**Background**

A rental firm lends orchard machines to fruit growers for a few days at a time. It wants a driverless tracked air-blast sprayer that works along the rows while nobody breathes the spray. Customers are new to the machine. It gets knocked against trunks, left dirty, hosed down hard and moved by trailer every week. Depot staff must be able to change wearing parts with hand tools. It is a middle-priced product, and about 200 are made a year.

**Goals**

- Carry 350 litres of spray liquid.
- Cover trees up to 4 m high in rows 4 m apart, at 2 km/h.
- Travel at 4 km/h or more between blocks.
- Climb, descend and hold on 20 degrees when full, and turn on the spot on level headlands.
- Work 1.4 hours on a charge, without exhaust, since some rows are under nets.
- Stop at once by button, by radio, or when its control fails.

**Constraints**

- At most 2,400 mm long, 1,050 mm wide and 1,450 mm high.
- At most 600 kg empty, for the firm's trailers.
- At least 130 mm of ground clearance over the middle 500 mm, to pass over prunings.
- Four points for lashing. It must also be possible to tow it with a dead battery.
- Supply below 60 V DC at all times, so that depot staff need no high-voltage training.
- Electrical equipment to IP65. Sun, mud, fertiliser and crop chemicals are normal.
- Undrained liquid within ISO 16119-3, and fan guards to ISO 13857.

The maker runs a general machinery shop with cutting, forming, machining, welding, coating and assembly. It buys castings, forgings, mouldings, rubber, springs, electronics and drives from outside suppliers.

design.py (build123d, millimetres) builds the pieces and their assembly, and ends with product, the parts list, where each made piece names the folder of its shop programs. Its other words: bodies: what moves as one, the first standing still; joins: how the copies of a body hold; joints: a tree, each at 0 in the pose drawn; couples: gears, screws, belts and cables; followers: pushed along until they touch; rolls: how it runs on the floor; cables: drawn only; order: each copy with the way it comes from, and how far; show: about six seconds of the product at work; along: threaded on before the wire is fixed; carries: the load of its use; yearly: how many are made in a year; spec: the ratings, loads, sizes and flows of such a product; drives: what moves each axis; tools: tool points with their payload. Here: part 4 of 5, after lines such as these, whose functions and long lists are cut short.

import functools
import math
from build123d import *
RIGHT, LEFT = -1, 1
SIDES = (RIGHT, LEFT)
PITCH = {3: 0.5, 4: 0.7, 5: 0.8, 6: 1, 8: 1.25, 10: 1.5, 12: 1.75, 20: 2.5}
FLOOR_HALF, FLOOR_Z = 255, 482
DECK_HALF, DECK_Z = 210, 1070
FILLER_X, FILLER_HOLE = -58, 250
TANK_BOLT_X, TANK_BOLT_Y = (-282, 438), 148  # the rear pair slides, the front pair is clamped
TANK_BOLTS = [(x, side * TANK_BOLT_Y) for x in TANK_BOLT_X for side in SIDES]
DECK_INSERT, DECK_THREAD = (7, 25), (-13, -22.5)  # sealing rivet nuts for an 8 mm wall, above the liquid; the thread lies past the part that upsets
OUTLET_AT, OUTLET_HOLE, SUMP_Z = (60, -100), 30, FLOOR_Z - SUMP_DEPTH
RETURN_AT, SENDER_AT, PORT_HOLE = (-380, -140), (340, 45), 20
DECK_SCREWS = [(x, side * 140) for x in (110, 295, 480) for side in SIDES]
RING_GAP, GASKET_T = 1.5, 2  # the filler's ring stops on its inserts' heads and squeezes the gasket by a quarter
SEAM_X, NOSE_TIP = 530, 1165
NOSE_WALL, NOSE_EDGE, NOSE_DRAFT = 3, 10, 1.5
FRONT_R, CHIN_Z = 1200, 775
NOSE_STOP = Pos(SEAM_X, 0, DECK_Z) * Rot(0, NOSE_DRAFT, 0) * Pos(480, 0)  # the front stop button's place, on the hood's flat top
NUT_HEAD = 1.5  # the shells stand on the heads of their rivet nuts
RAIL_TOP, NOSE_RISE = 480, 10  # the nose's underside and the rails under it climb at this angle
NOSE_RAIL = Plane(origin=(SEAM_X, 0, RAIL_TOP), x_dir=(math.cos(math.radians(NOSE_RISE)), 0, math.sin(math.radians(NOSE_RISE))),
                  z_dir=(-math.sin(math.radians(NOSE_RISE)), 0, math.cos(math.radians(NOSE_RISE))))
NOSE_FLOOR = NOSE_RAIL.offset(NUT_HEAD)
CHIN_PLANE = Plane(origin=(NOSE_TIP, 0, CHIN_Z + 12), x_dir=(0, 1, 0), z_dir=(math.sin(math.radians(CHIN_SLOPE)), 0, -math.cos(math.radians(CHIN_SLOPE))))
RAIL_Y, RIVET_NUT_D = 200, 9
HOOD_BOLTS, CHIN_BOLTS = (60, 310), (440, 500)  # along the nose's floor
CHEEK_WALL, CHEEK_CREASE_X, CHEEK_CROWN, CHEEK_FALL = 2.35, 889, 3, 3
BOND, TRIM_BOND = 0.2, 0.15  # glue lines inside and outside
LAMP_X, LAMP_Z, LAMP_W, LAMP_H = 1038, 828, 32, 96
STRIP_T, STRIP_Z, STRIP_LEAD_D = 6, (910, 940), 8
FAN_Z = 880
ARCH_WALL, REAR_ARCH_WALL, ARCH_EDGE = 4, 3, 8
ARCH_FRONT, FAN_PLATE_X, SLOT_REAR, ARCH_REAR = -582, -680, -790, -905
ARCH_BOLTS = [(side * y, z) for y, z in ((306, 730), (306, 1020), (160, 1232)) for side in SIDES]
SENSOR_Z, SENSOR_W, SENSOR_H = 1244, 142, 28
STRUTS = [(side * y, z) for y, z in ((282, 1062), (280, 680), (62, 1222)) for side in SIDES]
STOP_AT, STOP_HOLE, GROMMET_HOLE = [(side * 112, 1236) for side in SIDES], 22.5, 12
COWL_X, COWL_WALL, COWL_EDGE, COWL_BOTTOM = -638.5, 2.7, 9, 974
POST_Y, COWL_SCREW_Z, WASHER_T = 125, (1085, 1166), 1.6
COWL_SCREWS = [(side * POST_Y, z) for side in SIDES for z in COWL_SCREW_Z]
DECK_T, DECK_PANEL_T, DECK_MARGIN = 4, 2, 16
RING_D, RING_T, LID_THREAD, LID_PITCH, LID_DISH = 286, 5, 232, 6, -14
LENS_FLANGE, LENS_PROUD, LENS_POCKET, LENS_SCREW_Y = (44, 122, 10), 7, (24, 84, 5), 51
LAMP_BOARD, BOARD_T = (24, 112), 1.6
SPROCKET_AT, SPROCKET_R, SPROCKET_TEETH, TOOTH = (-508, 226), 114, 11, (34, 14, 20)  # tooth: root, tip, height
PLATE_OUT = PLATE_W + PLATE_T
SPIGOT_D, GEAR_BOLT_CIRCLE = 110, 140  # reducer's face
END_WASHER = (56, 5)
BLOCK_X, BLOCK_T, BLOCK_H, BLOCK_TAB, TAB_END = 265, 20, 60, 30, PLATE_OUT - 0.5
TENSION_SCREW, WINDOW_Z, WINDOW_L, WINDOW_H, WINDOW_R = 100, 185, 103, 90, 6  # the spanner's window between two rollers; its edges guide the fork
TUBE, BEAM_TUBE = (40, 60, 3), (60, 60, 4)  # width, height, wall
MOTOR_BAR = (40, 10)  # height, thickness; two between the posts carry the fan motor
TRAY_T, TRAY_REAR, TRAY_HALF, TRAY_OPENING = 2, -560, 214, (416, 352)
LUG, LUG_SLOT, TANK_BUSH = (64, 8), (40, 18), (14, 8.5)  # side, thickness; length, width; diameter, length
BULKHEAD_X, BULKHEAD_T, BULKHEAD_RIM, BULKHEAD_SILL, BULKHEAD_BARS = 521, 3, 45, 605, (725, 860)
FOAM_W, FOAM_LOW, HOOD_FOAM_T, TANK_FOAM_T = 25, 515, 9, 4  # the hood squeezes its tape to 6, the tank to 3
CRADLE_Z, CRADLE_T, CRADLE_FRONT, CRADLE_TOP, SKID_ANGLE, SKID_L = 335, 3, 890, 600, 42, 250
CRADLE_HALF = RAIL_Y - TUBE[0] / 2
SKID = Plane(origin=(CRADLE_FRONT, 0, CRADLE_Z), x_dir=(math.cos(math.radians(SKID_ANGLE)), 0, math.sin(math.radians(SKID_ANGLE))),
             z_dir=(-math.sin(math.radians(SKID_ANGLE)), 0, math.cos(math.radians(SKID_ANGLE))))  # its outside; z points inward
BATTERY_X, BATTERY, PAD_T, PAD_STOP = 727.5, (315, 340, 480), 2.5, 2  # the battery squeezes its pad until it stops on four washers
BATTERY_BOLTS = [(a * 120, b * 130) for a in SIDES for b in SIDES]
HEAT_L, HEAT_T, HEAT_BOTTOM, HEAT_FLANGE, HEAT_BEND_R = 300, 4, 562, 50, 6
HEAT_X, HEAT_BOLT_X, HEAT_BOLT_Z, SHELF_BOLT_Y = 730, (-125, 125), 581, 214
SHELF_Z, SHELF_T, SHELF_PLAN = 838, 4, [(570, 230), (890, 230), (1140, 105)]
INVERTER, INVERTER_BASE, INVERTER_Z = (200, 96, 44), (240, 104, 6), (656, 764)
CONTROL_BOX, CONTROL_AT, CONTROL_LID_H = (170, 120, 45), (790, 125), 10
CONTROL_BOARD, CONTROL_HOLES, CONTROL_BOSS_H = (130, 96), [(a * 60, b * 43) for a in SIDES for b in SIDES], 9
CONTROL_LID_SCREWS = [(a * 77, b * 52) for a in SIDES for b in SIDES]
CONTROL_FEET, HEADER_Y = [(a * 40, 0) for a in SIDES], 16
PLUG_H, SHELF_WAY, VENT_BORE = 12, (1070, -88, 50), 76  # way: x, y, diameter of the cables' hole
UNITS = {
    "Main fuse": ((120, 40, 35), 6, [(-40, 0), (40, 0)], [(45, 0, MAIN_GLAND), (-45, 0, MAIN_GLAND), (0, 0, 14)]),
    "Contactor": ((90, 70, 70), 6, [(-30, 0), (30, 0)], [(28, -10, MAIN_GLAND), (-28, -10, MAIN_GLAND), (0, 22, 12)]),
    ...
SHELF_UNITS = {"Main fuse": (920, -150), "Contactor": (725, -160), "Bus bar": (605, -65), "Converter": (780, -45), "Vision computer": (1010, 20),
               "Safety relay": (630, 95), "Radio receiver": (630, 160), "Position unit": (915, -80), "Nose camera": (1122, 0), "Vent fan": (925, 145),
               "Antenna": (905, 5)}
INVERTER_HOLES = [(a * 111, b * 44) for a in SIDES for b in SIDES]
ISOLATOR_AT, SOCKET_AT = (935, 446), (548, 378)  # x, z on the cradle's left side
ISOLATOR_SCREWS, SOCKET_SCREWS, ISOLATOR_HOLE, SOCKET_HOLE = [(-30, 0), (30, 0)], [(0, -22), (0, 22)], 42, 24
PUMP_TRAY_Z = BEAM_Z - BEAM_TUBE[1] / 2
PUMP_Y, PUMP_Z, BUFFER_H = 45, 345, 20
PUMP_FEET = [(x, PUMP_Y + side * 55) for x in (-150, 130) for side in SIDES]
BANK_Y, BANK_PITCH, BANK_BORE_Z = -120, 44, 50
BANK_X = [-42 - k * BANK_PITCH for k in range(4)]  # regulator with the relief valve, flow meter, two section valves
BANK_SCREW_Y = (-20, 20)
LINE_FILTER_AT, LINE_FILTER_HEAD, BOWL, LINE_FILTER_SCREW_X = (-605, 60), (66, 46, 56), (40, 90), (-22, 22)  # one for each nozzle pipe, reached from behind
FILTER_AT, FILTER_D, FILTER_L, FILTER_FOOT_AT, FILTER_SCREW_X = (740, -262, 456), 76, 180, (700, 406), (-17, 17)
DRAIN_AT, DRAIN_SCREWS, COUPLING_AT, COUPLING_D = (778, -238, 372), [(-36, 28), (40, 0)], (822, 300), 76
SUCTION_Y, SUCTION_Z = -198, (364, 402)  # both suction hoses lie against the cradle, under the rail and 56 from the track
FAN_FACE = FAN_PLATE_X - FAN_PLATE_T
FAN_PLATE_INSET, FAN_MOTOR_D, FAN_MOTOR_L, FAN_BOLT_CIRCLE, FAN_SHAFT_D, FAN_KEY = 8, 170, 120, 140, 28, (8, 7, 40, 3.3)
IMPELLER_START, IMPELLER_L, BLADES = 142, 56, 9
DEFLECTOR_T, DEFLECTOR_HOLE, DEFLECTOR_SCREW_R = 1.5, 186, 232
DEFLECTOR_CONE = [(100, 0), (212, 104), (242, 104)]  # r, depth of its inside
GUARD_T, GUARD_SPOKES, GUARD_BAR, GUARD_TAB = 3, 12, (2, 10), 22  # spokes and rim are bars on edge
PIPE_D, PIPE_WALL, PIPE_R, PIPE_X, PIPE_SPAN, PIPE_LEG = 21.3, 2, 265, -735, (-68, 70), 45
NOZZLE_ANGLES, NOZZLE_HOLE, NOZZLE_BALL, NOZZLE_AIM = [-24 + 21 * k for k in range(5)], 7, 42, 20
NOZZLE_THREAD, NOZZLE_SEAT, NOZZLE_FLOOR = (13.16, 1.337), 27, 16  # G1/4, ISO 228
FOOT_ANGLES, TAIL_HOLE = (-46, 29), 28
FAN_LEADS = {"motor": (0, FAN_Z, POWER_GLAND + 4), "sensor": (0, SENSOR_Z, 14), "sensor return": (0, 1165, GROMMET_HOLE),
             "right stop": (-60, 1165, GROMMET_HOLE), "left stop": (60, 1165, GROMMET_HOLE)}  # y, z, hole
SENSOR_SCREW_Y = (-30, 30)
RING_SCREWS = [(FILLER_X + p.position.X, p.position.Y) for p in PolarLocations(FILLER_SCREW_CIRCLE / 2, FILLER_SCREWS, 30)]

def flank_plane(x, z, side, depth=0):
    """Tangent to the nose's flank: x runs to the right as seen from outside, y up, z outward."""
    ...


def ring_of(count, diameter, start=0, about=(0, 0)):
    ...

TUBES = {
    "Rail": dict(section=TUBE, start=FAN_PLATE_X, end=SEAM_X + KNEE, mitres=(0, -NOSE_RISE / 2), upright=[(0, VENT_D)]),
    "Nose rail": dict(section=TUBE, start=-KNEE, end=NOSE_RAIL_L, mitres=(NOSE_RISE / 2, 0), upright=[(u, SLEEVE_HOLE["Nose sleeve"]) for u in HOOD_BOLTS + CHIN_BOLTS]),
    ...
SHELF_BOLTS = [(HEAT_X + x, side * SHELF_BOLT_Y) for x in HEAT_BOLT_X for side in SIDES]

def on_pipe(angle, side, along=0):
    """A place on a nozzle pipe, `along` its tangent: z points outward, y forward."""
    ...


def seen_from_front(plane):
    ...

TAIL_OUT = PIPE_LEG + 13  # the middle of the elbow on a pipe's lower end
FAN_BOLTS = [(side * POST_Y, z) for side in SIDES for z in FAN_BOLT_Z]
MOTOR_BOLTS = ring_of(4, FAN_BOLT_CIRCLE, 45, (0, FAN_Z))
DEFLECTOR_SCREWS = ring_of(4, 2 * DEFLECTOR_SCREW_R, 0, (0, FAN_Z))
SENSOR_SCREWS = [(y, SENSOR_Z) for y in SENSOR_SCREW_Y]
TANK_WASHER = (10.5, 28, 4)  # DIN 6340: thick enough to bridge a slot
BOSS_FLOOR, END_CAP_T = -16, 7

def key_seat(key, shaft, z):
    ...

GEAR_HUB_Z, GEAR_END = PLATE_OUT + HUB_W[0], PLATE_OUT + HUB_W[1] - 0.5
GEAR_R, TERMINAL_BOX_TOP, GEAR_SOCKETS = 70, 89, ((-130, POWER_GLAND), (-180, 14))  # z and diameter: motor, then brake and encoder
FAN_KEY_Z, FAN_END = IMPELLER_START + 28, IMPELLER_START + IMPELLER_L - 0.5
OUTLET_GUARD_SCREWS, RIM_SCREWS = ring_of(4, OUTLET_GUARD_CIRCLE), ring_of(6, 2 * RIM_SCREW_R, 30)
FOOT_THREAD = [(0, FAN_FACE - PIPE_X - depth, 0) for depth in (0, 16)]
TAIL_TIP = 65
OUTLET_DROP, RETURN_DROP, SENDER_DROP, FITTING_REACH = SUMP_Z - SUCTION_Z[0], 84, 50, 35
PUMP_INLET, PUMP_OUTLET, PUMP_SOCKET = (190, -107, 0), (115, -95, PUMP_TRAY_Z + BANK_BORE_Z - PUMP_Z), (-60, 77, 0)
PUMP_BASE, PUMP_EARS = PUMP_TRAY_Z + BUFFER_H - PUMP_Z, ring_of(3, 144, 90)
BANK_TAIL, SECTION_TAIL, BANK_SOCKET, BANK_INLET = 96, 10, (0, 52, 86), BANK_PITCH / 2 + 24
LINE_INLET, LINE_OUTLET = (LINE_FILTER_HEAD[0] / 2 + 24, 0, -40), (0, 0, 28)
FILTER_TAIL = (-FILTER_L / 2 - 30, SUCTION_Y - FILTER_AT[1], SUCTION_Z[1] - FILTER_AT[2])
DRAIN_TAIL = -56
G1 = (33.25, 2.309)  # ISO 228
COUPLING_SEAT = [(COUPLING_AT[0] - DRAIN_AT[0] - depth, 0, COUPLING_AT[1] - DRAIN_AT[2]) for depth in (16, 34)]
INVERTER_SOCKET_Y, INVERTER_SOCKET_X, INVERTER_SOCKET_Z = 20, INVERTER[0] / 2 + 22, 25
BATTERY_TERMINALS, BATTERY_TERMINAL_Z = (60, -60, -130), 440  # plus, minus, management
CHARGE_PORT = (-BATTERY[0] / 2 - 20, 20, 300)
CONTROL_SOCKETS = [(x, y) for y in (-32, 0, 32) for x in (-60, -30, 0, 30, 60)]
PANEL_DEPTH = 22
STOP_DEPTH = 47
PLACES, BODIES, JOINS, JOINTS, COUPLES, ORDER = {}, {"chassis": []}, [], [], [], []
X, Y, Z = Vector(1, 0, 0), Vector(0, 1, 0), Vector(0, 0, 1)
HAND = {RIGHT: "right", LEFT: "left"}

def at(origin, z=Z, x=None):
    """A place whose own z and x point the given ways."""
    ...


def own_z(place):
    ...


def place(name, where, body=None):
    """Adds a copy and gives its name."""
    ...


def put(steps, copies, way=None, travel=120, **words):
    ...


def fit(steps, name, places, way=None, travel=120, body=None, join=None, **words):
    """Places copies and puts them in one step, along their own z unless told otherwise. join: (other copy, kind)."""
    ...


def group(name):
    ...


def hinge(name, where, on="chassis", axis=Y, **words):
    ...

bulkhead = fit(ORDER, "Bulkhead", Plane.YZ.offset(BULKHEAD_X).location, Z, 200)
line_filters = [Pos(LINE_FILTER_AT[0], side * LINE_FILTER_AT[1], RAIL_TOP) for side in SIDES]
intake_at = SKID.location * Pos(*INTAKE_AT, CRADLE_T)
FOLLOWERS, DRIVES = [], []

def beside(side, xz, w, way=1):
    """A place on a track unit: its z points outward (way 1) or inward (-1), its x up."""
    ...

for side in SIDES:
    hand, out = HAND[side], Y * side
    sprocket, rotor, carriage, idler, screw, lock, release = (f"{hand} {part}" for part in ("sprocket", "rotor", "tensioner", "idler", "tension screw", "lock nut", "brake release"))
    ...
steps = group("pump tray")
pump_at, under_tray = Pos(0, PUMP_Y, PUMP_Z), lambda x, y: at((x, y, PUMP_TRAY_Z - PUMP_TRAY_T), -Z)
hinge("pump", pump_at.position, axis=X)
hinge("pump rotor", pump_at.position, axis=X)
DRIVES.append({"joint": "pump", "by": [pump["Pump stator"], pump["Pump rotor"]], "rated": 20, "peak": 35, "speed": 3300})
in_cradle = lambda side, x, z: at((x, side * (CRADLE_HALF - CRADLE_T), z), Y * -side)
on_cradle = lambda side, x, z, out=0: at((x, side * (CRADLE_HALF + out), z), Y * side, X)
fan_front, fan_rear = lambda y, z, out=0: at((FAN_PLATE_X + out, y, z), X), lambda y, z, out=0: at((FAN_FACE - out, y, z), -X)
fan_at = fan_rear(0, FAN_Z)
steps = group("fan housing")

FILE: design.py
fit(steps, "Grommet", [at((FAN_FACE, y, z), X) for y, z, d in FAN_LEADS.values() if d == GROMMET_HOLE] + [at((SLOT_REAR, y, z), X) for y, z in STOP_AT], travel=20)
put(ORDER, ["@fan housing"], -X)
fit(ORDER, "Bolt M10x60", [fan_rear(y, z) for y, z in FAN_BOLTS])
fit(ORDER, "Nut M10", [fan_front(y, z, TUBE[0]) for y, z in FAN_BOLTS])
for side in SIDES:
    steps = group(f"{HAND[side]} nozzle pipe")
    pipe = fit(steps, "Nozzle pipe", at((PIPE_X, 0, FAN_Z), X * side, Y * side))
    top, foot = on_pipe(PIPE_SPAN[1], side, PIPE_LEG), on_pipe(PIPE_SPAN[0], side, -TAIL_OUT)
    fit(steps, "Pipe plug", at(top.origin, top.x_dir * side, X), join=(pipe, "weld"))  # TIG
    fit(steps, "Pipe tail", at(foot.origin, X, foot.x_dir * side), foot.x_dir * -side, join=(pipe, "weld"))
    fit(steps, "Pipe foot", [on_pipe(angle, side).location for angle in FOOT_ANGLES], X, join=(pipe, "weld"))
    for k, angle in enumerate(NOZZLE_ANGLES):
        name, where = f"{HAND[side]} nozzle {k + 1}", on_pipe(angle, side).location
        fit(steps, "Nozzle socket", where, join=(pipe, "weld"))
        pair = [place("Nozzle head", where, name), place("Nozzle body", where)]
        put(steps, pair, own_z(where))
        hinge(name, (where * Pos(0, 0, NOZZLE_BALL)).position, axis=X, range=[-NOZZLE_AIM, NOZZLE_AIM], holds_by=pair)
    put(ORDER, [f"@{HAND[side]} nozzle pipe"], path=[[-20, 0, 0], [0, -side * 42, -16], [-250, 0, 0]])
    fit(ORDER, "Bolt M8x16", [fan_front(*seen_from_front(on_pipe(angle, side))) for angle in FOOT_ANGLES])
fan_motor = [place("Fan motor", fan_at), place("Fan rotor", fan_at, "fan")]
put(ORDER, fan_motor, -X, 260)
fit(ORDER, "Bolt M10x30", [fan_front(y, z, MOTOR_BAR[1]) for y, z in MOTOR_BOLTS])
fit(ORDER, "Deflector", at((FAN_FACE - DEFLECTOR_CONE[-1][1], 0, FAN_Z), X), -X, 260)
fit(ORDER, "Socket M6x16", [fan_rear(y, z, DEFLECTOR_T) for y, z in DEFLECTOR_SCREWS], travel=40)
fit(ORDER, "Nut M6", [fan_front(y, z) for y, z in DEFLECTOR_SCREWS])
fit(ORDER, "Outlet guard", fan_at * Pos(0, 0, FAN_MOTOR_L))

fit(ORDER, "Button M6x12", [fan_at * Pos(u, v, FAN_MOTOR_L + GUARD_T) for u, v in OUTLET_GUARD_SCREWS + RIM_SCREWS])
fit(ORDER, "Fan key", fan_at * key_seat(FAN_KEY, FAN_SHAFT_D, FAN_KEY_Z), Z, 30, "fan")
fit(ORDER, "Impeller", fan_at, body="fan")
fit(ORDER, "End washer", fan_at * Pos(0, 0, IMPELLER_START + IMPELLER_L), body="fan")
fit(ORDER, "Flange bolt", fan_at * Pos(0, 0, IMPELLER_START + IMPELLER_L + END_WASHER[1]), body="fan")
hinge("fan", fan_at.position, axis=X)
DRIVES.append({"joint": "fan", "by": fan_motor, "rated": 16, "peak": 30, "speed": 18000})

# ---- Arch shells
steps = group("front arch")
arch = fit(steps, "Front arch", Pos())
fit(steps, "Rivet nut", [at((FAN_PLATE_X + NUT_HEAD, y, z), -X) for y, z in ARCH_BOLTS], join=(arch, "crimp"))
put(ORDER, ["@front arch"], X, 200)
fit(ORDER, "Socket M6x20", [fan_rear(y, z) for y, z in ARCH_BOLTS], travel=40)
fit(ORDER, "Arch camera", at((FAN_PLATE_X, 0, SENSOR_Z), X, Y), travel=150)
fit(ORDER, "Button M5x12", [fan_rear(y, z) for y, z in SENSOR_SCREWS], travel=40)
steps = group("rear arch")
fit(steps, "Rear arch", Pos())
stop_places = [at((ARCH_REAR, y, z), -X) for y, z in STOP_AT]
fit(steps, "Stop button", stop_places)
fit(steps, "Stop contacts", stop_places, X)
put(ORDER, ["@rear arch"], -X, 260)
fit(ORDER, "Fan guard", at((ARCH_REAR, 0, FAN_Z), -X, -Y))
fit(ORDER, "Button M8x20", [at((ARCH_REAR - GUARD_T, y, z), -X) for y, z in STRUTS])

# ---- Tank, fitted out aside
fit(ORDER, "Tank tape", Plane.YZ.offset(BULKHEAD_X - TANK_FOAM_T).location, -X, 40, join=(bulkhead, "glue"))
fit(ORDER, "Hood tape", Plane.YZ.offset(BULKHEAD_X + BULKHEAD_T).location, X, 40, join=(bulkhead, "glue"))
steps = group("tank")
tank = fit(steps, "Tank", Pos())
under_tank = lambda xy, x=X, z=FLOOR_Z: at((*xy, z), -Z, x)
fit(steps, "Ring insert", [Pos(x, y, DECK_Z) for x, y in RING_SCREWS], join=(tank, "crimp"))
fit(steps, "Deck insert", [Pos(x, y, DECK_Z) for x, y in DECK_SCREWS], join=(tank, "crimp"))
fit(steps, "Tank insert", [under_tank(xy) for xy in TANK_BOLTS], join=(tank, "weld"))
for name, where in (("Tank outlet", under_tank(OUTLET_AT, z=SUMP_Z)), ("Tank return", under_tank(RETURN_AT)), ("Level sender", under_tank(SENDER_AT))):
    fit(steps, name, where, join=(tank, "weld"))  # spin welded
filler_at = Pos(FILLER_X, 0, DECK_Z + RING_GAP)
fit(steps, "Filler gasket", Pos(FILLER_X, 0, DECK_Z))
put(steps, [place("Filler ring", filler_at), place("Filler basket", filler_at), place("Filler lid", filler_at, "lid")], Z, 260)
deck = fit(steps, "Tank deck", Pos(0, 0, DECK_Z))
fit(steps, "Button M5x25", [Pos(x, y, DECK_Z + RING_GAP + RING_T) for x, y in RING_SCREWS] + [Pos(x, y, DECK_Z + DECK_T) for x, y in DECK_SCREWS])
fit(steps, "Tank mesh", Pos(0, 0, DECK_Z + DECK_T), join=(deck, "glue"))
put(ORDER, ["@tank"], Z, 750)
fit(ORDER, "Tank bush", [at((x, y, RAIL_TOP), -Z) for x, y in TANK_BOLTS[:2]], travel=40)
under_lugs = [at((x, y, RAIL_TOP - (TANK_BUSH[1] if x == TANK_BOLT_X[0] else LUG[1])), -Z) for x, y in TANK_BOLTS]
fit(ORDER, "Tank washer", under_lugs, travel=40)
fit(ORDER, "Bolt M10x25", [where * Pos(0, 0, TANK_WASHER[2]) for where in under_lugs], travel=40)
JOINTS.append({"name": "lid", "type": "screw", "on": "chassis", "moves": "lid", "at": list(filler_at.position), "axis": list(Z),
    "pitch": LID_PITCH, "range": [0, 2280], "comes_out": True})
fit(ORDER, "Cowl", Plane.YZ.offset(COWL_X).location, path=[[58, 0, 0], [0, 0, 330]])
fit(ORDER, "Wide washer", [at((COWL_X + COWL_WALL, y, z), X) for y, z in COWL_SCREWS], travel=40)
fit(ORDER, "Button M6x20", [at((COWL_X + COWL_WALL + WASHER_T, y, z), X) for y, z in COWL_SCREWS], travel=40)

# ---- Power and control, in the nose
BATTERY_Z, SHELF_TOP = CRADLE_Z + CRADLE_T + PAD_STOP, SHELF_Z + SHELF_T
for side in SIDES:
    steps = group(f"{HAND[side]} heat plate")
    heat_plate = fit(steps, "Heat plate", Pos(HEAT_X, side * CRADLE_HALF, 0) * Rot(0, 0, 90 - 90 * side))
    screws = [(HEAT_X + u, z + v) for z in INVERTER_Z for u, v in INVERTER_HOLES]
    fit(steps, "Clinch nut", [at((x, side * CRADLE_HALF, z), Y * -side) for x, z in screws], join=(heat_plate, "press"))
    fit(steps, "Inverter", [on_cradle(side, HEAT_X, z, HEAT_T) for z in INVERTER_Z])
    fit(steps, "Button M6x16", [on_cradle(side, x, z, HEAT_T + INVERTER_BASE[2]) for x, z in screws])
    put(ORDER, [f"@{HAND[side]} heat plate"], Y * side)
    fit(ORDER, "Button M8x20", [in_cradle(side, HEAT_X + x, HEAT_BOLT_Z) for x in HEAT_BOLT_X])
    fit(ORDER, "Nut M8", [on_cradle(side, HEAT_X + x, HEAT_BOLT_Z, HEAT_T) for x in HEAT_BOLT_X])
fit(ORDER, "Battery pad", Pos(BATTERY_X, 0, BATTERY_Z - PAD_STOP), path=[[0, 0, 520]])
fit(ORDER, "Washer M10", [Pos(BATTERY_X + x, y, BATTERY_Z - PAD_STOP) for x, y in BATTERY_BOLTS])
fit(ORDER, "Battery", Pos(BATTERY_X, 0, BATTERY_Z), travel=750)
fit(ORDER, "Bolt M10x20", [at((BATTERY_X + x, y, CRADLE_Z), -Z) for x, y in BATTERY_BOLTS])
steps = group("shelf")
fit(steps, "Shelf", Pos(0, 0, SHELF_Z))
fit(steps, "Shelf grommet", Pos(*SHELF_WAY[:2], SHELF_Z), travel=20)
for name, (x, y) in SHELF_UNITS.items():
    fit(steps, name, Pos(x, y, SHELF_TOP))
    fit(steps, f"Button M{UNITS[name][1]}x12", [at((x + u, y + v, SHELF_Z), -Z) for u, v in UNITS[name][2]])
control_at = Pos(*CONTROL_AT, SHELF_TOP)
fit(steps, "Control box", control_at)
fit(steps, "Button M5x10", [at((CONTROL_AT[0] + u, CONTROL_AT[1] + v, SHELF_Z), -Z) for u, v in CONTROL_FEET])
board_at = control_at * Pos(0, 0, 3 + CONTROL_BOSS_H)
fit(steps, "Control board", board_at)
fit(steps, "Socket M3x8", [board_at * Pos(u, v, BOARD_T) for u, v in CONTROL_HOLES])
fit(steps, "Control lid", control_at * Pos(0, 0, CONTROL_BOX[2]))
fit(steps, "Socket M4x20", [control_at * Pos(u, v, CONTROL_BOX[2] + CONTROL_LID_H) for u, v in CONTROL_LID_SCREWS])
put(ORDER, ["@shelf"], Z, 300)
fit(ORDER, "Socket M6x16", [Pos(x, y, SHELF_TOP) for x, y in SHELF_BOLTS])
fit(ORDER, "Nut M6", [at((x, y, SHELF_Z - HEAT_T), -Z) for x, y in SHELF_BOLTS], travel=10)

# ---- Hood and chin: trim is bonded on with acrylic adhesive, then they slide down the nose rails
steps = group("hood")
hood = fit(steps, "Hood", Pos())
fit(steps, "Stop button", NOSE_STOP)
fit(steps, "Stop contacts", NOSE_STOP, -own_z(NOSE_STOP))
under_nose = lambda frame, u, side: frame.location * Pos(u, side * RAIL_Y) * Rot(180, 0, 0)
fit(steps, "Rivet nut", [under_nose(NOSE_FLOOR, u, side) for u in HOOD_BOLTS for side in SIDES], join=(hood, "crimp"))
LAMPS = {side: flank_plane(LAMP_X, LAMP_Z, side, NOSE_WALL + CHEEK_WALL + 2 * BOND).location for side in SIDES}
for side in SIDES:
    where = flank_plane(CHEEK_CREASE_X, LAMP_Z, side).location
    cheek = fit(steps, f"{HAND[side].title()} cheek", where, -own_z(where), 40, join=(hood, "glue"))
    lens = fit(steps, "Lamp lens", LAMPS[side], -own_z(LAMPS[side]), 40, join=(cheek, "glue"))
    board = LAMPS[side] * Pos(0, 0, -LENS_FLANGE[2] - BOARD_T)
    fit(steps, "Lamp board", board, -own_z(board), 40)
    fit(steps, "Tapping 2.9x9.5", [board * Pos(0, v * LENS_SCREW_Y) * Rot(180, 0, 0) for v in SIDES], travel=40)
    fit(steps, "Lamp potting", board * Pos(0, 0, BOARD_T), join=(lens, "glue"), in_place="poured")
for name in ("Front band", "Light strip"):
    fit(steps, name, Pos(NOSE_TIP - FRONT_R + TRIM_BOND, 0, 0), X, join=(hood, "glue"))
nose_top = Pos(SEAM_X, 0, DECK_Z + TRIM_BOND) * Rot(0, NOSE_DRAFT, 0)
deck = fit(steps, "Nose deck", nose_top, join=(hood, "glue"))
fit(steps, "Nose mesh", nose_top * Pos(0, 0, DECK_T), join=(deck, "glue"))
put(ORDER, ["@hood"], NOSE_RAIL.x_dir, 700)
steps = group("chin")
chin = fit(steps, "Chin", CHIN_PLANE.location)
fit(steps, "Rivet nut", [under_nose(NOSE_FLOOR, u, side) for u in CHIN_BOLTS for side in SIDES], join=(chin, "crimp"))
put(ORDER, ["@chin"], NOSE_RAIL.x_dir, 300)
fit(ORDER, "Bolt M6x75", [under_nose(NOSE_RAIL.offset(-TUBE[1]), u, side) for u in HOOD_BOLTS + CHIN_BOLTS for side in SIDES], travel=90)


# ======== Cables and hoses
# Each hose has a worm clamp at both ends, and all are tied to the two bridges and the posts; clamps and ties are left out
CABLES, BEND_FACTOR = [], 3.2


def cable(d, *corners, finish="black rubber", cores=None):
    """Straight runs between the corners, with bends of a good three diameters. cores: (diameter, offset) of each one in a bundle; the offset stands square to the first run."""
    corners, cores = [Vector(c) for c in corners], cores or [(d, Vector())]
    ways = [(b - a).normalized() for a, b in zip(corners, corners[1:])]
    radius = max(BEND_FACTOR * core + aside.length for core, aside in cores)
    for core, aside in cores:
        points = [(corners[0] + aside, ways[0])]
        for corner, before, after in zip(corners[1:], ways, ways[1:]):
            reach = radius * math.tan(math.radians(before.get_angle(after)) / 2)
            points.append((corner - before * reach + aside, before))
            if aside.length:
                aside = aside.rotate(Axis((0, 0, 0), before.cross(after)), before.get_angle(after))
            points.append((corner + after * reach + aside, after))
        points.append((corners[-1] + aside, ways[-1]))
        CABLES.append({"d": core, "finish": finish, "through": [["chassis", [round(v, 1) for v in point], [round(v, 3) for v in way]] for point, way in points]})


def twin(d):
    """Plus and minus, side by side."""
    return [(d, Y * (side * (d + 0.2) / 2)) for side in SIDES]


def phases(d):
    """Three cores in a trefoil, and the Hall sensors' lead in one of its grooves."""
    return [(d, Vector(0, u, v)) for u, v in ring_of(3, 1.18 * d)] + [(HALL_D, Y * -(0.57 * d + HALL_D * 0.62))]


def socket(unit, k):
    (_, _, height), _, _, sockets = UNITS[unit]
    return Vector(SHELF_UNITS[unit][0] + sockets[k][0], SHELF_UNITS[unit][1] + sockets[k][1], SHELF_TOP + height + PLUG_H)


def port(k):
    return Vector(CONTROL_AT[0] + CONTROL_SOCKETS[k][0], CONTROL_AT[1] + CONTROL_SOCKETS[k][1], SHELF_TOP + CONTROL_BOX[2] + CONTROL_LID_H + PLUG_H)


def inverter(side, row, end, k):
    """end: -1 the power glands at the rear, 1 the CAN plugs in front; k: -1 the lower, 1 the upper."""
    return Vector(HEAT_X + end * INVERTER_SOCKET_X, side * (CRADLE_HALF + HEAT_T + INVERTER_SOCKET_Z), INVERTER_Z[row] + k * INVERTER_SOCKET_Y)


def moved(point, x=None, y=None, z=None):
    return Vector(point.X if x is None else x, point.Y if y is None else y, point.Z if z is None else z)


def down_to(point, z):
    return [moved(point, z=z), point]


def bridge(d, start, end, z, *between, **words):
    """From one upright socket to another, at the height z."""
    cable(d, start, moved(start, z=z), *[(x, y, z) for x, y in between], *down_to(end, z), **words)


def to_nose(lane, height, end, z, *between):
    """A thin lead's way from under the tank, up behind the battery, to a socket on the shelf."""
    return [(THIN_X, lane, height), (THIN_X, lane, z), *[(x, y, z) for x, y in between], *down_to(end, z)]


MAIN_D, FAN_CORE_D, MOTOR_CORE_D = 18, 11, 9  # single cores of 95, 25 and 16 mm2
SMALL_D, BRAKE_D, LEAD_D, HALL_D, COAX_D, HOSE_D, SUCTION_D = 12, 8, 6, 5, 4, 20, 32
THICK_X, THIN_X, LANE_Z, HIGH_LANE_Z = 548, 530, 400, 414
terminal = lambda k: Vector(BATTERY_X + BATTERY[0] / 2 + PLUG_H, BATTERY_TERMINALS[k], BATTERY_Z + BATTERY_TERMINAL_Z)
inside_wall = lambda x, z: Vector(x, CRADLE_HALF - PANEL_DEPTH, z)

# ---- 51.2 V: battery, isolator, fuse, contactor, bus bar, inverters
way_in, way_out = (Vector(SHELF_WAY[0], SHELF_WAY[1] + k * 10, 0) for k in SIDES)
pole_in, pole_out = (inside_wall(ISOLATOR_AT[0] + k * 10, ISOLATOR_AT[1]) for k in SIDES)
cable(MAIN_D, terminal(0), moved(terminal(0), x=965), moved(pole_in, y=BATTERY_TERMINALS[0]), pole_in, finish="red rubber")
cable(MAIN_D, pole_out, moved(pole_out, y=95), (965, 10, 540), moved(way_in, x=985, z=650), moved(way_in, z=745), moved(way_in, z=950), *down_to(socket("Main fuse", 0), 950), finish="red rubber")
bridge(MAIN_D, socket("Main fuse", 1), socket("Contactor", 0), 984, finish="red rubber")
bridge(MAIN_D, socket("Contactor", 1), socket("Bus bar", 2), 984, finish="red rubber")
cable(MAIN_D, terminal(1), moved(terminal(1), x=960), moved(way_out, z=terminal(1).Z), moved(way_out, z=1000), *down_to(socket("Bus bar", 3), 1000))
for side, row, k, z, d in ((RIGHT, 1, 0, 934, FAN_CORE_D), (RIGHT, 0, 1, 962, MOTOR_CORE_D), (LEFT, 0, 5, 962, MOTOR_CORE_D), (LEFT, 1, 6, 934, MOTOR_CORE_D)):
    plug, bus = inverter(side, row, -1, 1), socket("Bus bar", k)
    aside = [] if row else [(THICK_X, side * 262, INVERTER_Z[1])]
    cable(d, plug, moved(plug, x=THICK_X), *aside, (THICK_X, plug.Y if row else side * 262, z), *down_to(bus, z), cores=twin(d))
charge_port = Vector(BATTERY_X, 0, BATTERY_Z) + CHARGE_PORT
cable(SMALL_D, inside_wall(*SOCKET_AT), moved(inside_wall(*SOCKET_AT), y=110), moved(charge_port, z=SOCKET_AT[1]), charge_port)

# ---- Motors: three single cores and a Hall lead each; the pump's are in one sheath
gear_socket = lambda side, k: (beside(side, SPROCKET_AT, -PLATE_OUT) * Pos(TERMINAL_BOX_TOP + PLUG_H, 0, GEAR_SOCKETS[k][0])).position
from_inverter = lambda side, row, lane: [plug := inverter(side, row, -1, -1), moved(plug, x=THICK_X), moved(plug, x=THICK_X, y=lane), (THICK_X, lane, LANE_Z)]
motor_cable = lambda d, *corners: cable(d, *corners, cores=phases(d))
motor_cable(MOTOR_CORE_D, *from_inverter(RIGHT, 0, -66), (SPROCKET_AT[0], -66, LANE_Z), *down_to(gear_socket(RIGHT, 0), LANE_Z))
motor_cable(MOTOR_CORE_D, *from_inverter(LEFT, 0, 104), (-370, 104, LANE_Z), *down_to(gear_socket(LEFT, 0), LANE_Z))
fan_socket = Vector(FAN_FACE + PLUG_H, 0, FAN_Z)
motor_cable(FAN_CORE_D, *from_inverter(RIGHT, 1, -42), (-350, -42, LANE_Z), (-460, 0, LANE_Z), (-611, 0, LANE_Z), moved(fan_socket, x=-611), fan_socket)
pump_socket = pump_at.position + PUMP_SOCKET
cable(SMALL_D, *from_inverter(LEFT, 1, 78), (460, 78, LANE_Z), (380, 78, PUMP_Z), (290, 170, PUMP_Z), moved(pump_socket, y=170), pump_socket)

# ---- 24 V and signals
bridge(BRAKE_D, socket("Main fuse", 2), socket("Converter", 1), 936, (860, -100), finish="red rubber")
bridge(BRAKE_D, socket("Bus bar", 4), socket("Converter", 0), 930)
bridge(BRAKE_D, socket("Converter", 2), port(3), 940)
bridge(BRAKE_D, socket("Converter", 3), socket("Vision computer", 1), 950)
bridge(LEAD_D, port(4), socket("Vision computer", 2), 932)
bridge(LEAD_D, socket("Position unit", 0), socket("Vision computer", 0), 932)
bridge(LEAD_D, socket("Nose camera", 0), socket("Vision computer", 4), 932)
bridge(4, socket("Vent fan", 0), socket("Vision computer", 5), 932)
intake = (intake_at * Pos(*UNITS["Intake fan"][3][0][:2], UNITS["Intake fan"][0][2] + PLUG_H)).position
way_thin = Vector(SHELF_WAY[0] + 16, SHELF_WAY[1], 0)
cable(4, intake, intake + SKID.z_dir * 50, (960, -116, 650), moved(way_thin, y=-116, z=760), moved(way_thin, z=805), moved(way_thin, z=932), (1090, -50, 932),
      *down_to(socket("Vision computer", 6), 932))
bridge(COAX_D, socket("Antenna", 0), socket("Position unit", 1), 902)
bridge(COAX_D, socket("Antenna", 1), socket("Radio receiver", 2), 894, (860, 45), (692, 45), (692, 148))
bridge(LEAD_D, socket("Radio receiver", 0), port(10), 932)
bridge(LEAD_D, socket("Safety relay", 3), port(0), 956)
bridge(LEAD_D, socket("Safety relay", 2), socket("Contactor", 2), 956)
bridge(LEAD_D, socket("Radio receiver", 1), socket("Safety relay", 4), 956)  # the radio stop's two contacts, and the reset
bridge(LEAD_D, socket("Vision computer", 7), socket("Safety relay", 5), 962, (860, 66), (690, 64))  # the computer's watchdog and obstacle stop
for side, lane, k, z in ((RIGHT, -24, 1, 985), (LEFT, 122, 5, 985)):
    plug = gear_socket(side, 1)
    cable(BRAKE_D, plug, moved(plug, z=358), (-400, lane, 358), (-300, lane, LANE_Z), *to_nose(lane, LANE_Z, port(k), z, (680, lane)))
for x, lane, k, z, height in zip(BANK_X, (-4, -14, -4, -14), (2, 6, 7, 8), (996, 1005, 1014, 1023), (LANE_Z, LANE_Z, HIGH_LANE_Z, HIGH_LANE_Z)):
    plug, shift = Vector(x, BANK_Y, PUMP_TRAY_Z) + BANK_SOCKET, 0 if height == LANE_Z else 20
    cable(LEAD_D, plug, moved(plug, z=372), (x + 25, -22, 380), (x + 60, lane, height), (400, lane, height), (470, lane + shift, height),
        *to_nose(lane + shift, height, port(k), z, (680, lane + shift)))
sender = Vector(*SENDER_AT, FLOOR_Z - SENDER_DROP)
cable(LEAD_D, sender, moved(sender, z=LANE_Z), *to_nose(sender.Y, LANE_Z, port(11), 1032, (680, sender.Y)))
# The hood's four leads have slack, so that it slides forward far enough to unplug them.
for side, k, z, slack in ((RIGHT, 9, 1016, [(740, -192), (740, -40), (850, 40)]), (LEFT, 13, 950, [(650, 235), (650, 190)])):
    pad, inner = ((LAMPS[side] * Pos(0, 0, -LENS_FLANGE[2] - BOARD_T - depth)).position for depth in (0, 42))
    cable(LEAD_D, pad, inner, moved(inner, z=950), *[(x, y, z) for x, y in slack], *down_to(port(k), z))
strip = Vector(NOSE_TIP + TRIM_BOND, 0, sum(STRIP_Z) / 2)
cable(4, strip, moved(strip, x=NOSE_TIP - 22), (1120, 50, strip.Z + 10), (1060, 90, 975), (930, 215, 975), (660, 215, 975), (660, 180, 975), *down_to(port(12), 975))
front_stop = (NOSE_STOP * Pos(0, 0, -STOP_DEPTH)).position
cable(LEAD_D, front_stop, moved(front_stop, z=973), moved(front_stop, y=-120, z=973), (940, -120, 973), (940, 70, 973), (740, 70, 973), (700, 95, 973),
      *down_to(socket("Safety relay", 6), 973))
board_top = board_at * Pos(0, 0, BOARD_T)
for y in (-HEADER_Y, HEADER_Y):  # looms from the board's headers to the lid's sockets
    cable(LEAD_D, (board_top * Pos(0, y, 0)).position, (control_at * Pos(0, y, CONTROL_BOX[2] + CONTROL_LID_H - 3)).position)

# ---- CAN, from inverter to inverter and on to the battery
can = lambda side, row, k: inverter(side, row, 1, k)
loop = lambda a, b, x: cable(LEAD_D, a, moved(a, x=x), moved(b, x=x), b)
cable(LEAD_D, port(14), moved(port(14), z=932), moved(can(LEFT, 1, 1), x=950, z=932), moved(can(LEFT, 1, 1), x=950), can(LEFT, 1, 1))
for side in SIDES:
    loop(can(side, 1, -1), can(side, 0, 1), 878)
loop(can(LEFT, 0, -1), can(RIGHT, 0, -1), 905)
loop(can(RIGHT, 1, 1), terminal(2), 922)

# ---- From the arch: its camera and the two stop buttons
BEHIND_COWL, BEHIND_TANK = -655, -622
down_the_back = lambda y, z, lane: [(BEHIND_COWL, y, z), (BEHIND_COWL, y, 720), (BEHIND_TANK, y, 660), (BEHIND_TANK, lane, 540), (BEHIND_TANK, lane, HIGH_LANE_Z)]
eye, back = Vector(FAN_PLATE_X - 8, 0, SENSOR_Z), Vector(BEHIND_COWL, *FAN_LEADS["sensor return"][:2])
cable(LEAD_D, eye, moved(eye, x=-712), moved(back, x=-712), back, *down_the_back(70, 1060, 150),
      *to_nose(150, HIGH_LANE_Z, socket("Vision computer", 3), 1041, (680, 150)))
for side, (y, z), way, k in zip(SIDES, STOP_AT, ((60, 1030, 140), (80, 1100, 160)), (0, 1)):
    hole = Vector(BEHIND_COWL, *FAN_LEADS[f"{HAND[side]} stop"][:2])
    cable(LEAD_D, (ARCH_REAR + STOP_DEPTH, y, z), (-765, y, z), moved(hole, x=-712), hole, *down_the_back(*way),
          *to_nose(way[2], HIGH_LANE_Z, socket("Safety relay", k), 996 + 9 * k))

# ---- Hoses: sump, three-way valve, filter, pump, valve bank, line filters, nozzle pipes, and back to the tank
low, high = SUCTION_Z
outlet, drain_tail = Vector(OUTLET_AT[0] + FITTING_REACH, OUTLET_AT[1], low), Vector(DRAIN_AT) + (DRAIN_TAIL, 0, 0)
cable(SUCTION_D, outlet, moved(outlet, x=130), (250, -145, low), (400, SUCTION_Y, low), (605, SUCTION_Y, low), moved(drain_tail, x=690), drain_tail)
filter_tail, inlet, delivery = Vector(FILTER_AT) + FILTER_TAIL, pump_at.position + PUMP_INLET, pump_at.position + PUMP_OUTLET
cable(SUCTION_D, filter_tail, moved(filter_tail, x=490), (385, -110, 385), moved(inlet, x=290), inlet)
cable(HOSE_D, delivery, moved(delivery, y=BANK_Y), (BANK_X[0] + BANK_INLET, BANK_Y, delivery.Z))
spill = Vector(BANK_X[0], RETURN_AT[1], PUMP_TRAY_Z + BANK_TAIL)
cable(HOSE_D, spill, moved(spill, z=FLOOR_Z - RETURN_DROP), (RETURN_AT[0] + FITTING_REACH, RETURN_AT[1], FLOOR_Z - RETURN_DROP))
for side, x, lane, where in zip(SIDES, BANK_X[:1:-1], (-112, -89), line_filters):
    valve, tail = Vector(x, BANK_Y + SECTION_TAIL, PUMP_TRAY_Z + BANK_TAIL), on_pipe(PIPE_SPAN[0], side, -TAIL_OUT).origin + (TAIL_TIP, 0, 0)
    into, out_of = where.position + LINE_INLET, where.position + LINE_OUTLET
    cable(HOSE_D, valve, moved(valve, z=LANE_Z), (x - 90, lane, LANE_Z), (-285, lane, LANE_Z), (-370, lane, into.Z), moved(into, x=-500), into)
    cable(HOSE_D, out_of, out_of + (0, 0, 15), moved(tail, x=out_of.X), tail)


# ======== What each piece is
def made(folder, material, finish, **words):
    return {"folder": folder, "material": material, "finish": finish, **words}


def bought(name, material, finish, grams, *threads, **words):
    return {"bought": name, "material": material, "finish": finish, "grams": grams, **({"threads": sum(threads, [])} if threads else {}), **words}


def thread(d, start, end, male=False, pitch=None):
    return [{"male": male, "d": d, "pitch": pitch or PITCH[d], "from": list(start), "to": list(end)}]


def tapped(d, places, depth, z=0):
    return sum((thread(d, (x, y, z), (x, y, z + depth)) for x, y in places), [])


GREY, CHARCOAL, BLACK, ZINC = "#5f626a", "#3a3b3e", "#1b1b1c", "zinc steel"
S235, S355, C45, AL, AL_SHEET = "mild steel S235", "structural steel S355", "steel C45", "aluminium 6061-T6", "aluminium 5052-H32"
FRAME_PAINT = BLACK + " paint"
GEAR_NAME = "braked planetary gearbox motor, brushless 48 V 3 kW 3000 rpm, reducer 30:1, splined shaft, spring brake 23 N m 24 V with latching hand release, encoder, IP67"
PUMP_NAME = "planetary gearbox motor, brushless 48 V 1.2 kW, reducer 5:1, IP67, with diaphragm pump 25 L/min 20 bar FKM"
FAN_NAME = "brushless motor 48 V 5 kW 3000 rpm with Hall sensors, IP67"
NOZZLE_NAME = "swivel nozzle G1/4, anti-drip valve, friction joint, ceramic hollow cone 60 degrees, 0.8 L/min at 5 bar"
HUB_BEARING_NAME = "stainless deep groove ball bearing S6010-2RS, 50 x 80 x 16"  # no cap keeps mud and spray off it
LID_NAME = "vented screw lid 250 mm with ring, lip seal and strainer basket"
UNIT_NAMES = {
    "Main fuse": ("fuse 400 A 80 V with a 15 A branch, in sealed holder, IP65", 250), "Contactor": ("contactor 400 A 48 V with precharge, coil 24 V, IP65", 700),
    "Bus bar": ("two-pole bus bar 400 A with branch fuses, IP65", 600), "Converter": ("DC-DC converter 48 V to 24 V 15 A, IP67", 650),
    "Vision computer": ("autonomy module, fanless vision computer 24 V 60 W, IP67", 1300), "Safety relay": ("two-channel safety relay 24 V, five stop inputs and monitored reset, IP65", 350),
    "Radio receiver": ("remote control receiver 24 V, CAN, with two stop contacts and a reset contact, IP65", 120), "Position unit": ("satellite and inertial position unit 24 V, CAN, IP65", 180),
    "Nose camera": ("stereo camera 120 mm base, IP67", 300), "Vent fan": ("fan 80 x 80 x 25, 24 V 5 W, IP68, with finger grille", 110),
    "Intake fan": ("fan 120 x 120 x 38, 24 V 15 W, 260 m3/h, IP68, with finger grille", 330),
    "Antenna": ("two-band satellite antenna with radio antenna, on a pedestal, IP67", 380),
}
bank = lambda name, grams: bought(name, "PP-GF30", "black plastic", grams, tapped(6, [(0, y) for y in BANK_SCREW_Y], 15))
deck_thread = thread(5, *((0, 0, z) for z in DECK_THREAD))

PIECES = {
    **{name: made(name.lower().replace(" ", "_"), S235, FRAME_PAINT) for name in (
        *TUBES, "Post sleeve", "Tray sleeve", "Nose sleeve", "End plate", "Cable bridge", "Battery cradle", "Tank tray", "Bulkhead", "Pump tray",
        "Tank lug", "Tow eye", "Motor bar", "Filter bracket", "Fan plate", "Strut", "Shroud plate", "Shroud", "Rim lug")},
    **{name: made(name.lower().replace(" ", "_"), S355, FRAME_PAINT) for name in ("Inner plate", "Outer plate", "Beam rib", "Idler disc")},
    **{name: made(name.lower().replace(" ", "_"), S355, ZINC) for name in ("Fork back", "Fork leg", "End washer")},
    "Idler shim": made("idler_shim", "stainless steel 304", "stainless steel"),
    "Tank bush": made("tank_bush", "stainless steel 304", "stainless steel"),
    "Tension block": made("tension_block", S355, ZINC, threads=thread(20, (0, 0, 0), (0, 0, BLOCK_T))),
    **{name: made(name.lower().replace(" ", "_"), C45, ZINC) for name in ("Spindle", "Sprocket hub", "Beam spacer", "Idler axle", "Idler sleeve")},
    "Sprocket ring": made("sprocket_ring", "wear steel 450 HB", FRAME_PAINT),
    "Idler hub": made("idler_hub", C45, ZINC),
    "Side plate": made("side_plate", AL_SHEET, "#48484a paint"),
    "Side field": made("side_field", AL_SHEET, "#48484a paint"),
    "Fender": made("fender", AL_SHEET, "#48484a paint"),
    "Side sleeve": made("side_sleeve", AL, "#48484a paint"),
    "Guide sleeve": made("guide_sleeve", AL, "aluminium"),
    "Track guide": made("track_guide", "HDPE", "black plastic"),
    "Roller": made("roller", AL, "#2c2c2e paint"),
    "Small roller": made("small_roller", AL, "#2c2c2e paint"),
    "Bearing housing": made("bearing_housing", AL, "#2c2c2e paint"),
    "Hub cap": made("hub_cap", "ASA", "#707074 plastic"),
    "Dark hub cap": made("hub_cap", "ASA", "#242425 plastic"),
    "Tank": made("tank", "HDPE", GREY + " plastic"),
    "Front arch": made("front_arch", "HDPE", GREY + " plastic"),
    "Rear arch": made("rear_arch", "HDPE", GREY + " plastic"),
    "Hood": made("hood", "ABS", GREY + " paint"),
    "Chin": made("chin", "ABS", GREY + " paint"),
    "Cowl": made("cowl", "ABS", "#424542 paint"),
    "Right cheek": made("right_cheek", "ABS", "#2b2b2c plastic"),
    "Left cheek": made("left_cheek", "ABS", "#2b2b2c plastic"),
    "Tank deck": made("tank_deck", "ABS", GREY + " paint"),
    "Nose deck": made("nose_deck", "ABS", GREY + " paint"),
    "Tank mesh": made("tank_mesh", "ABS", CHARCOAL + " plastic"),
    "Nose mesh": made("nose_mesh", "ABS", CHARCOAL + " plastic"),
    "Front band": made("front_band", "acrylic", "#333337 plastic"),
    "Lamp lens": made("lamp_lens", "PC", "#ffc85a plastic"),
    "Lamp board": made("lamp_board", "FR4", "white plastic"),
    "Control board": made("control_board", "FR4", "green plastic"),
    "Battery pad": made("battery_pad", "rubber EPDM", "black rubber"),
    "Heat plate": made("heat_plate", AL_SHEET, "aluminium"),
    "Shelf": made("shelf", AL_SHEET, "aluminium"),
    "Deflector": made("deflector", "aluminium 3003-H14", FRAME_PAINT),
    "Nozzle pipe": made("nozzle_pipe", "stainless steel 304", "stainless steel"),
    "Pipe plug": made("pipe_plug", "stainless steel 304", "stainless steel"),

    "Track": bought("rubber track belt 180 x 72 x 41, steel cords and forged cores", "rubber", "#262626 rubber", 33000),
    "Reducer case": bought(GEAR_NAME, "cast iron", "black paint", 5800, tapped(10, ring_of(6, GEAR_BOLT_CIRCLE), -20)),
    "Reducer output": bought(GEAR_NAME, "steel", "steel", 3000, tapped(12, [(0, 0)], -28, GEAR_END)),
    "Reducer sun": bought(GEAR_NAME, "steel", "steel", 160),
    "Motor housing": bought(GEAR_NAME, "aluminium", "black paint", 1700),
    "Motor stator": bought(GEAR_NAME, "steel", "copper", 4200),
    "Motor rotor": bought(GEAR_NAME, "steel", "steel", 2400),
    "Brake coil": bought(GEAR_NAME, "steel", ZINC, 3200),
    "Brake lever": bought(GEAR_NAME, "steel", ZINC, 230),
    "Brake disc": bought(GEAR_NAME, "steel", "black plastic", 255),
    "Encoder": bought(GEAR_NAME, "PA6", "green plastic", 40),
    "Tail cap": bought(GEAR_NAME, "aluminium", "black paint", 450),
    "Fan key": bought("shaft key 8 x 7 x 40 to DIN 6885 form A", C45, "bright steel", 17),
    "Bearing inner ring": {"bought": "BEARING 6205"},
    "Bearing outer ring": {"bought": "BEARING 6205"},
    "Hub bearing inner ring": bought(HUB_BEARING_NAME, "stainless steel 420", "bright steel", 100),
    "Hub bearing outer ring": bought(HUB_BEARING_NAME, "stainless steel 420", "bright steel", 160),
    "End cap": bought("rubber-coated sealing end cap 52 x 7, nbr", "rubber", "black rubber", 20),
    "Lip seal": bought("rotary shaft seal 35 x 52 x 7, type AS, nbr", "rubber", "black rubber", 18),
    "Bore circlip": bought("bore circlip DIN 472 52 x 2, groove 55 x 2.15", "spring steel", "blackened spring steel", 8.8, flexible=True),
    "Shaft circlip": bought("shaft circlip DIN 471 25 x 1.2, groove 23.9 x 1.3", "spring steel", "blackened spring steel", 1.8, flexible=True),
    "Flange bolt": bought("hex flange bolt M12 x 25 DIN 6921, class 8.8, with thread-locking patch", "steel, class 8.8", ZINC, 46, thread(12, (0, 0, -3.5), (0, 0, -25), True)),
    "Tension screw": {"bought": f"ISO4017 M20x{TENSION_SCREW}"},
    "Tension nut": {"bought": "ISO4032 M20"},
    "Rivet nut": bought("blind rivet nut M6, flat head, steel", "steel", ZINC, 4.7, thread(6, (0, 0, -6), (0, 0, -13))),
    "Clinch nut": {"bought": "CLINCH M6"},
    "Tank washer": bought("hardened washer DIN 6340 M10, 10.5 x 28 x 4", "steel", ZINC, 16),
    "Wide washer": bought("washer ISO 7093 M6, 6.4 x 18 x 1.6", "steel", "blackened steel", 2.8),
    "Grommet": bought("cable grommet 6 mm, for a 12 mm hole in 3 mm sheet", "rubber EPDM", "black rubber", 1),
    "Shelf grommet": bought("open grommet 42 mm, for a 50 mm hole in 4 mm sheet", "rubber EPDM", "black rubber", 6),
    "Hood tape": bought("self-adhesive closed-cell foam tape 25 x 9, EPDM", "foam", "black rubber", 40),
    "Tank tape": bought("self-adhesive closed-cell foam tape 25 x 4, EPDM", "foam", "black rubber", 18),
    "Ring insert": bought("closed-end sealing rivet nut M5 x 25, grip 6 to 9, flat head, stainless", "stainless steel 316", "stainless steel", 4.5, deck_thread),
    "Deck insert": bought("closed-end sealing rivet nut M5 x 25, grip 6 to 9, thin head, stainless", "stainless steel 316", "stainless steel", 4, deck_thread),
    "Tank insert": bought("blind spin-weld boss with moulded-in stainless nut M10", "HDPE", "black plastic", 38, thread(10, (0, 0, TRAY_T), (0, 0, BOSS_FLOOR))),
    "Lamp potting": bought("polyurethane potting compound", "resin", "black plastic", 16),
    "Tank outlet": bought("spin-weld elbow hose tail 25 mm", "HDPE", "black plastic", 85),
    "Tank return": bought("spin-weld elbow hose tail 13 mm with agitation jet", "HDPE", "black plastic", 40),
    "Level sender": bought("hydrostatic level sender 24 V, 4-20 mA, in spin-weld boss", "HDPE", "black plastic", 70),
    "Filler ring": bought(LID_NAME, "PP", "black plastic", 480, thread(LID_THREAD, (0, 0, RING_T), (0, 0, -34), pitch=LID_PITCH)),
    "Filler lid": bought(LID_NAME, "PP", "black plastic", 520, thread(LID_THREAD, (0, 0, LID_DISH), (0, 0, -32), True, LID_PITCH)),

    "Filler gasket": bought("flat gasket 250 x 286 x 2 with six holes, for the lid's ring", "rubber EPDM", "black rubber", 34),
    "Filler basket": bought(LID_NAME, "PP", "white plastic", 240),
    "Pump motor": bought(PUMP_NAME, "aluminium", "black paint", 1700),
    "Pump stator": bought(PUMP_NAME, "steel", "copper", 3800),
    "Pump rotor": bought(PUMP_NAME, "steel", "steel", 2000),
    "Pump head": bought(PUMP_NAME, "aluminium", "#27508c paint", 7500, tapped(8, [(x, y - PUMP_Y) for x, y in PUMP_FEET], 10, PUMP_BASE),
                        *(thread(6, (-10, y, z), (4, y, z)) for y, z in PUMP_EARS)),
    "Pump crank": bought(PUMP_NAME, "steel", "steel", 1400),
    "Buffer": bought("rubber buffer mount 30 x 20 M8, stud and tapped hole", "rubber", "black rubber", 42, tapped(8, [(0, 0)], 11),
        thread(8, (0, 0, BUFFER_H), (0, 0, BUFFER_H + 10), True)),
    "Pressure filter": bought("line filter 80 mesh, 20 bar, hose tails 13 mm", "PP-GF30", "black plastic", 260, tapped(6, [(x, 0) for x in LINE_FILTER_SCREW_X], -15)),
    "Regulator": bank("motorised pressure regulator with relief valve, 24 V, 20 bar", 520),
    "Flow meter": bank("flow meter with pressure sensor, 24 V", 350),
    "Section valve": bank("solenoid section valve 24 V 0.5 A, 20 bar, shut at rest", 450),
    "End valve": bank("solenoid section valve 24 V 0.5 A, 20 bar, shut at rest, with blank end", 460),
    "Suction filter": bought("suction filter G1, 50 mesh", "PP", CHARCOAL + " plastic", 520),
    "Drain valve": bought("three-way ball valve G1 with drain coupling and cap", "PP-GF30", CHARCOAL + " plastic", 480, thread(G1[0], *COUPLING_SEAT, pitch=G1[1])),
    "Coupling": bought("three-way ball valve G1 with drain coupling and cap", "stainless steel 316", "stainless steel", 220, thread(G1[0], (0, 0, -16), (0, 0, -30), True, G1[1])),
    "Fan motor": bought(FAN_NAME, "aluminium", "black paint", 9500, tapped(10, ring_of(4, FAN_BOLT_CIRCLE, 45), 20), tapped(6, OUTLET_GUARD_SCREWS, -12, FAN_MOTOR_L)),
    "Fan rotor": bought(FAN_NAME, "steel", "steel", 4200, tapped(12, [(0, 0)], -26, FAN_END)),
    "Impeller": bought("axial impeller 600 mm, 9 blades, tip pitch 14 degrees, 4.7 kW at 3000 rpm, bore 28 with keyway, balanced G6.3", "PA6-GF30", "black plastic", 3200),
    "Fan guard": bought("welded wire fan guard 640 mm, gaps 7.5 mm, six tabs", "steel", FRAME_PAINT, 1900),
    "Outlet guard": bought("welded wire motor-support guard 600 mm, gaps 7.5 mm, six tabs", "steel", FRAME_PAINT, 1800),
    "Nozzle socket": bought("weld-on saddle socket G1/4 for pipe 21.3 mm", "stainless steel 304", "stainless steel", 21,
        thread(NOZZLE_THREAD[0], (0, 0, NOZZLE_SEAT), (0, 0, NOZZLE_FLOOR), pitch=NOZZLE_THREAD[1])),
    "Nozzle body": bought(NOZZLE_NAME, "brass", "brass", 65, thread(NOZZLE_THREAD[0], (0, 0, NOZZLE_SEAT), (0, 0, NOZZLE_SEAT - 9), True, NOZZLE_THREAD[1])),
    "Nozzle head": bought(NOZZLE_NAME, "brass", "brass", 50),
    "Pipe foot": bought("weld-on saddle boss M8 for pipe 21.3 mm", "stainless steel 304", "stainless steel", 62, thread(8, *FOOT_THREAD)),
    "Pipe tail": bought("butt-weld elbow 21.3 mm with hose tail 13 mm", "stainless steel 304", "stainless steel", 72),
    "Battery": bought("LiFePO4 battery 51.2 V 200 Ah with management for 400 A and 600 A peak, protection, thermistors and two lifting bars, IP67", "steel", CHARCOAL + " paint", 82000, tapped(10, BATTERY_BOLTS, 20)),
    "Inverter": bought("brushless motor inverter 48 V, 150 A, 250 A peak, CAN, with finned heat sink 0.2 K/W and guarded cooling fan, IP67", "aluminium", "aluminium", 2200),
    **{name: bought(what, "aluminium", CHARCOAL + " paint", grams, tapped(UNITS[name][1], UNITS[name][2], 12)) for name, (what, grams) in UNIT_NAMES.items()},
    "Control box": bought("die-cast enclosure 170 x 120 x 55, IP67, base", "aluminium A380", "grey paint", 480,
                          tapped(3, CONTROL_HOLES, -CONTROL_BOSS_H, 3 + CONTROL_BOSS_H), tapped(5, CONTROL_FEET, 7), tapped(4, CONTROL_LID_SCREWS, -12, CONTROL_BOX[2])),
    "Control lid": bought("enclosure lid 170 x 120 with gasket and M12 sockets", "aluminium A380", "grey paint", 380),
    "Isolator": bought("battery isolator switch 400 A 48 V", "PA6-GF30 V0", "red plastic", 260, tapped(5, ISOLATOR_SCREWS, 15)),
    "Charge socket": bought("angled charging socket 58 V 50 A with cap, IP67", "PA6-GF30 V0", "black plastic", 150, tapped(5, SOCKET_SCREWS, 15)),
    "Arch camera": bought("stereo depth camera, IP67", "aluminium", "black paint", 380, tapped(5, [(y, 0) for y in SENSOR_SCREW_Y], 12)),
    "Light strip": bought("flexible LED light strip, amber, 24 V 6 W, 30 x 6 x 410, IP67", "PVC", "#ffd98a plastic", 85),
    "Stop button": bought("emergency stop button 22 mm, 40 mm head, twist release, IP67", "PA6", "red plastic", 28, thread(22, (0, 0, -0.5), (0, 0, -13), True, 1.5)),
    "Stop contacts": bought("sealed contact block 2 NC, IP67, with moulded-on lead and fixing ring, for 22 mm stop button", "PA6", "grey plastic", 45,
        thread(22, (0, 0, -REAR_ARCH_WALL), (0, 0, -14), pitch=1.5)),
}
STANDARD = {"Bolt": "ISO4017", "Button": "ISO7380", "Socket": "ISO4762", "Tapping": "TAPPING", "Nut": "ISO7040", "Washer": "ISO7089"}  # a screw in a tapped hole is set with thread locker
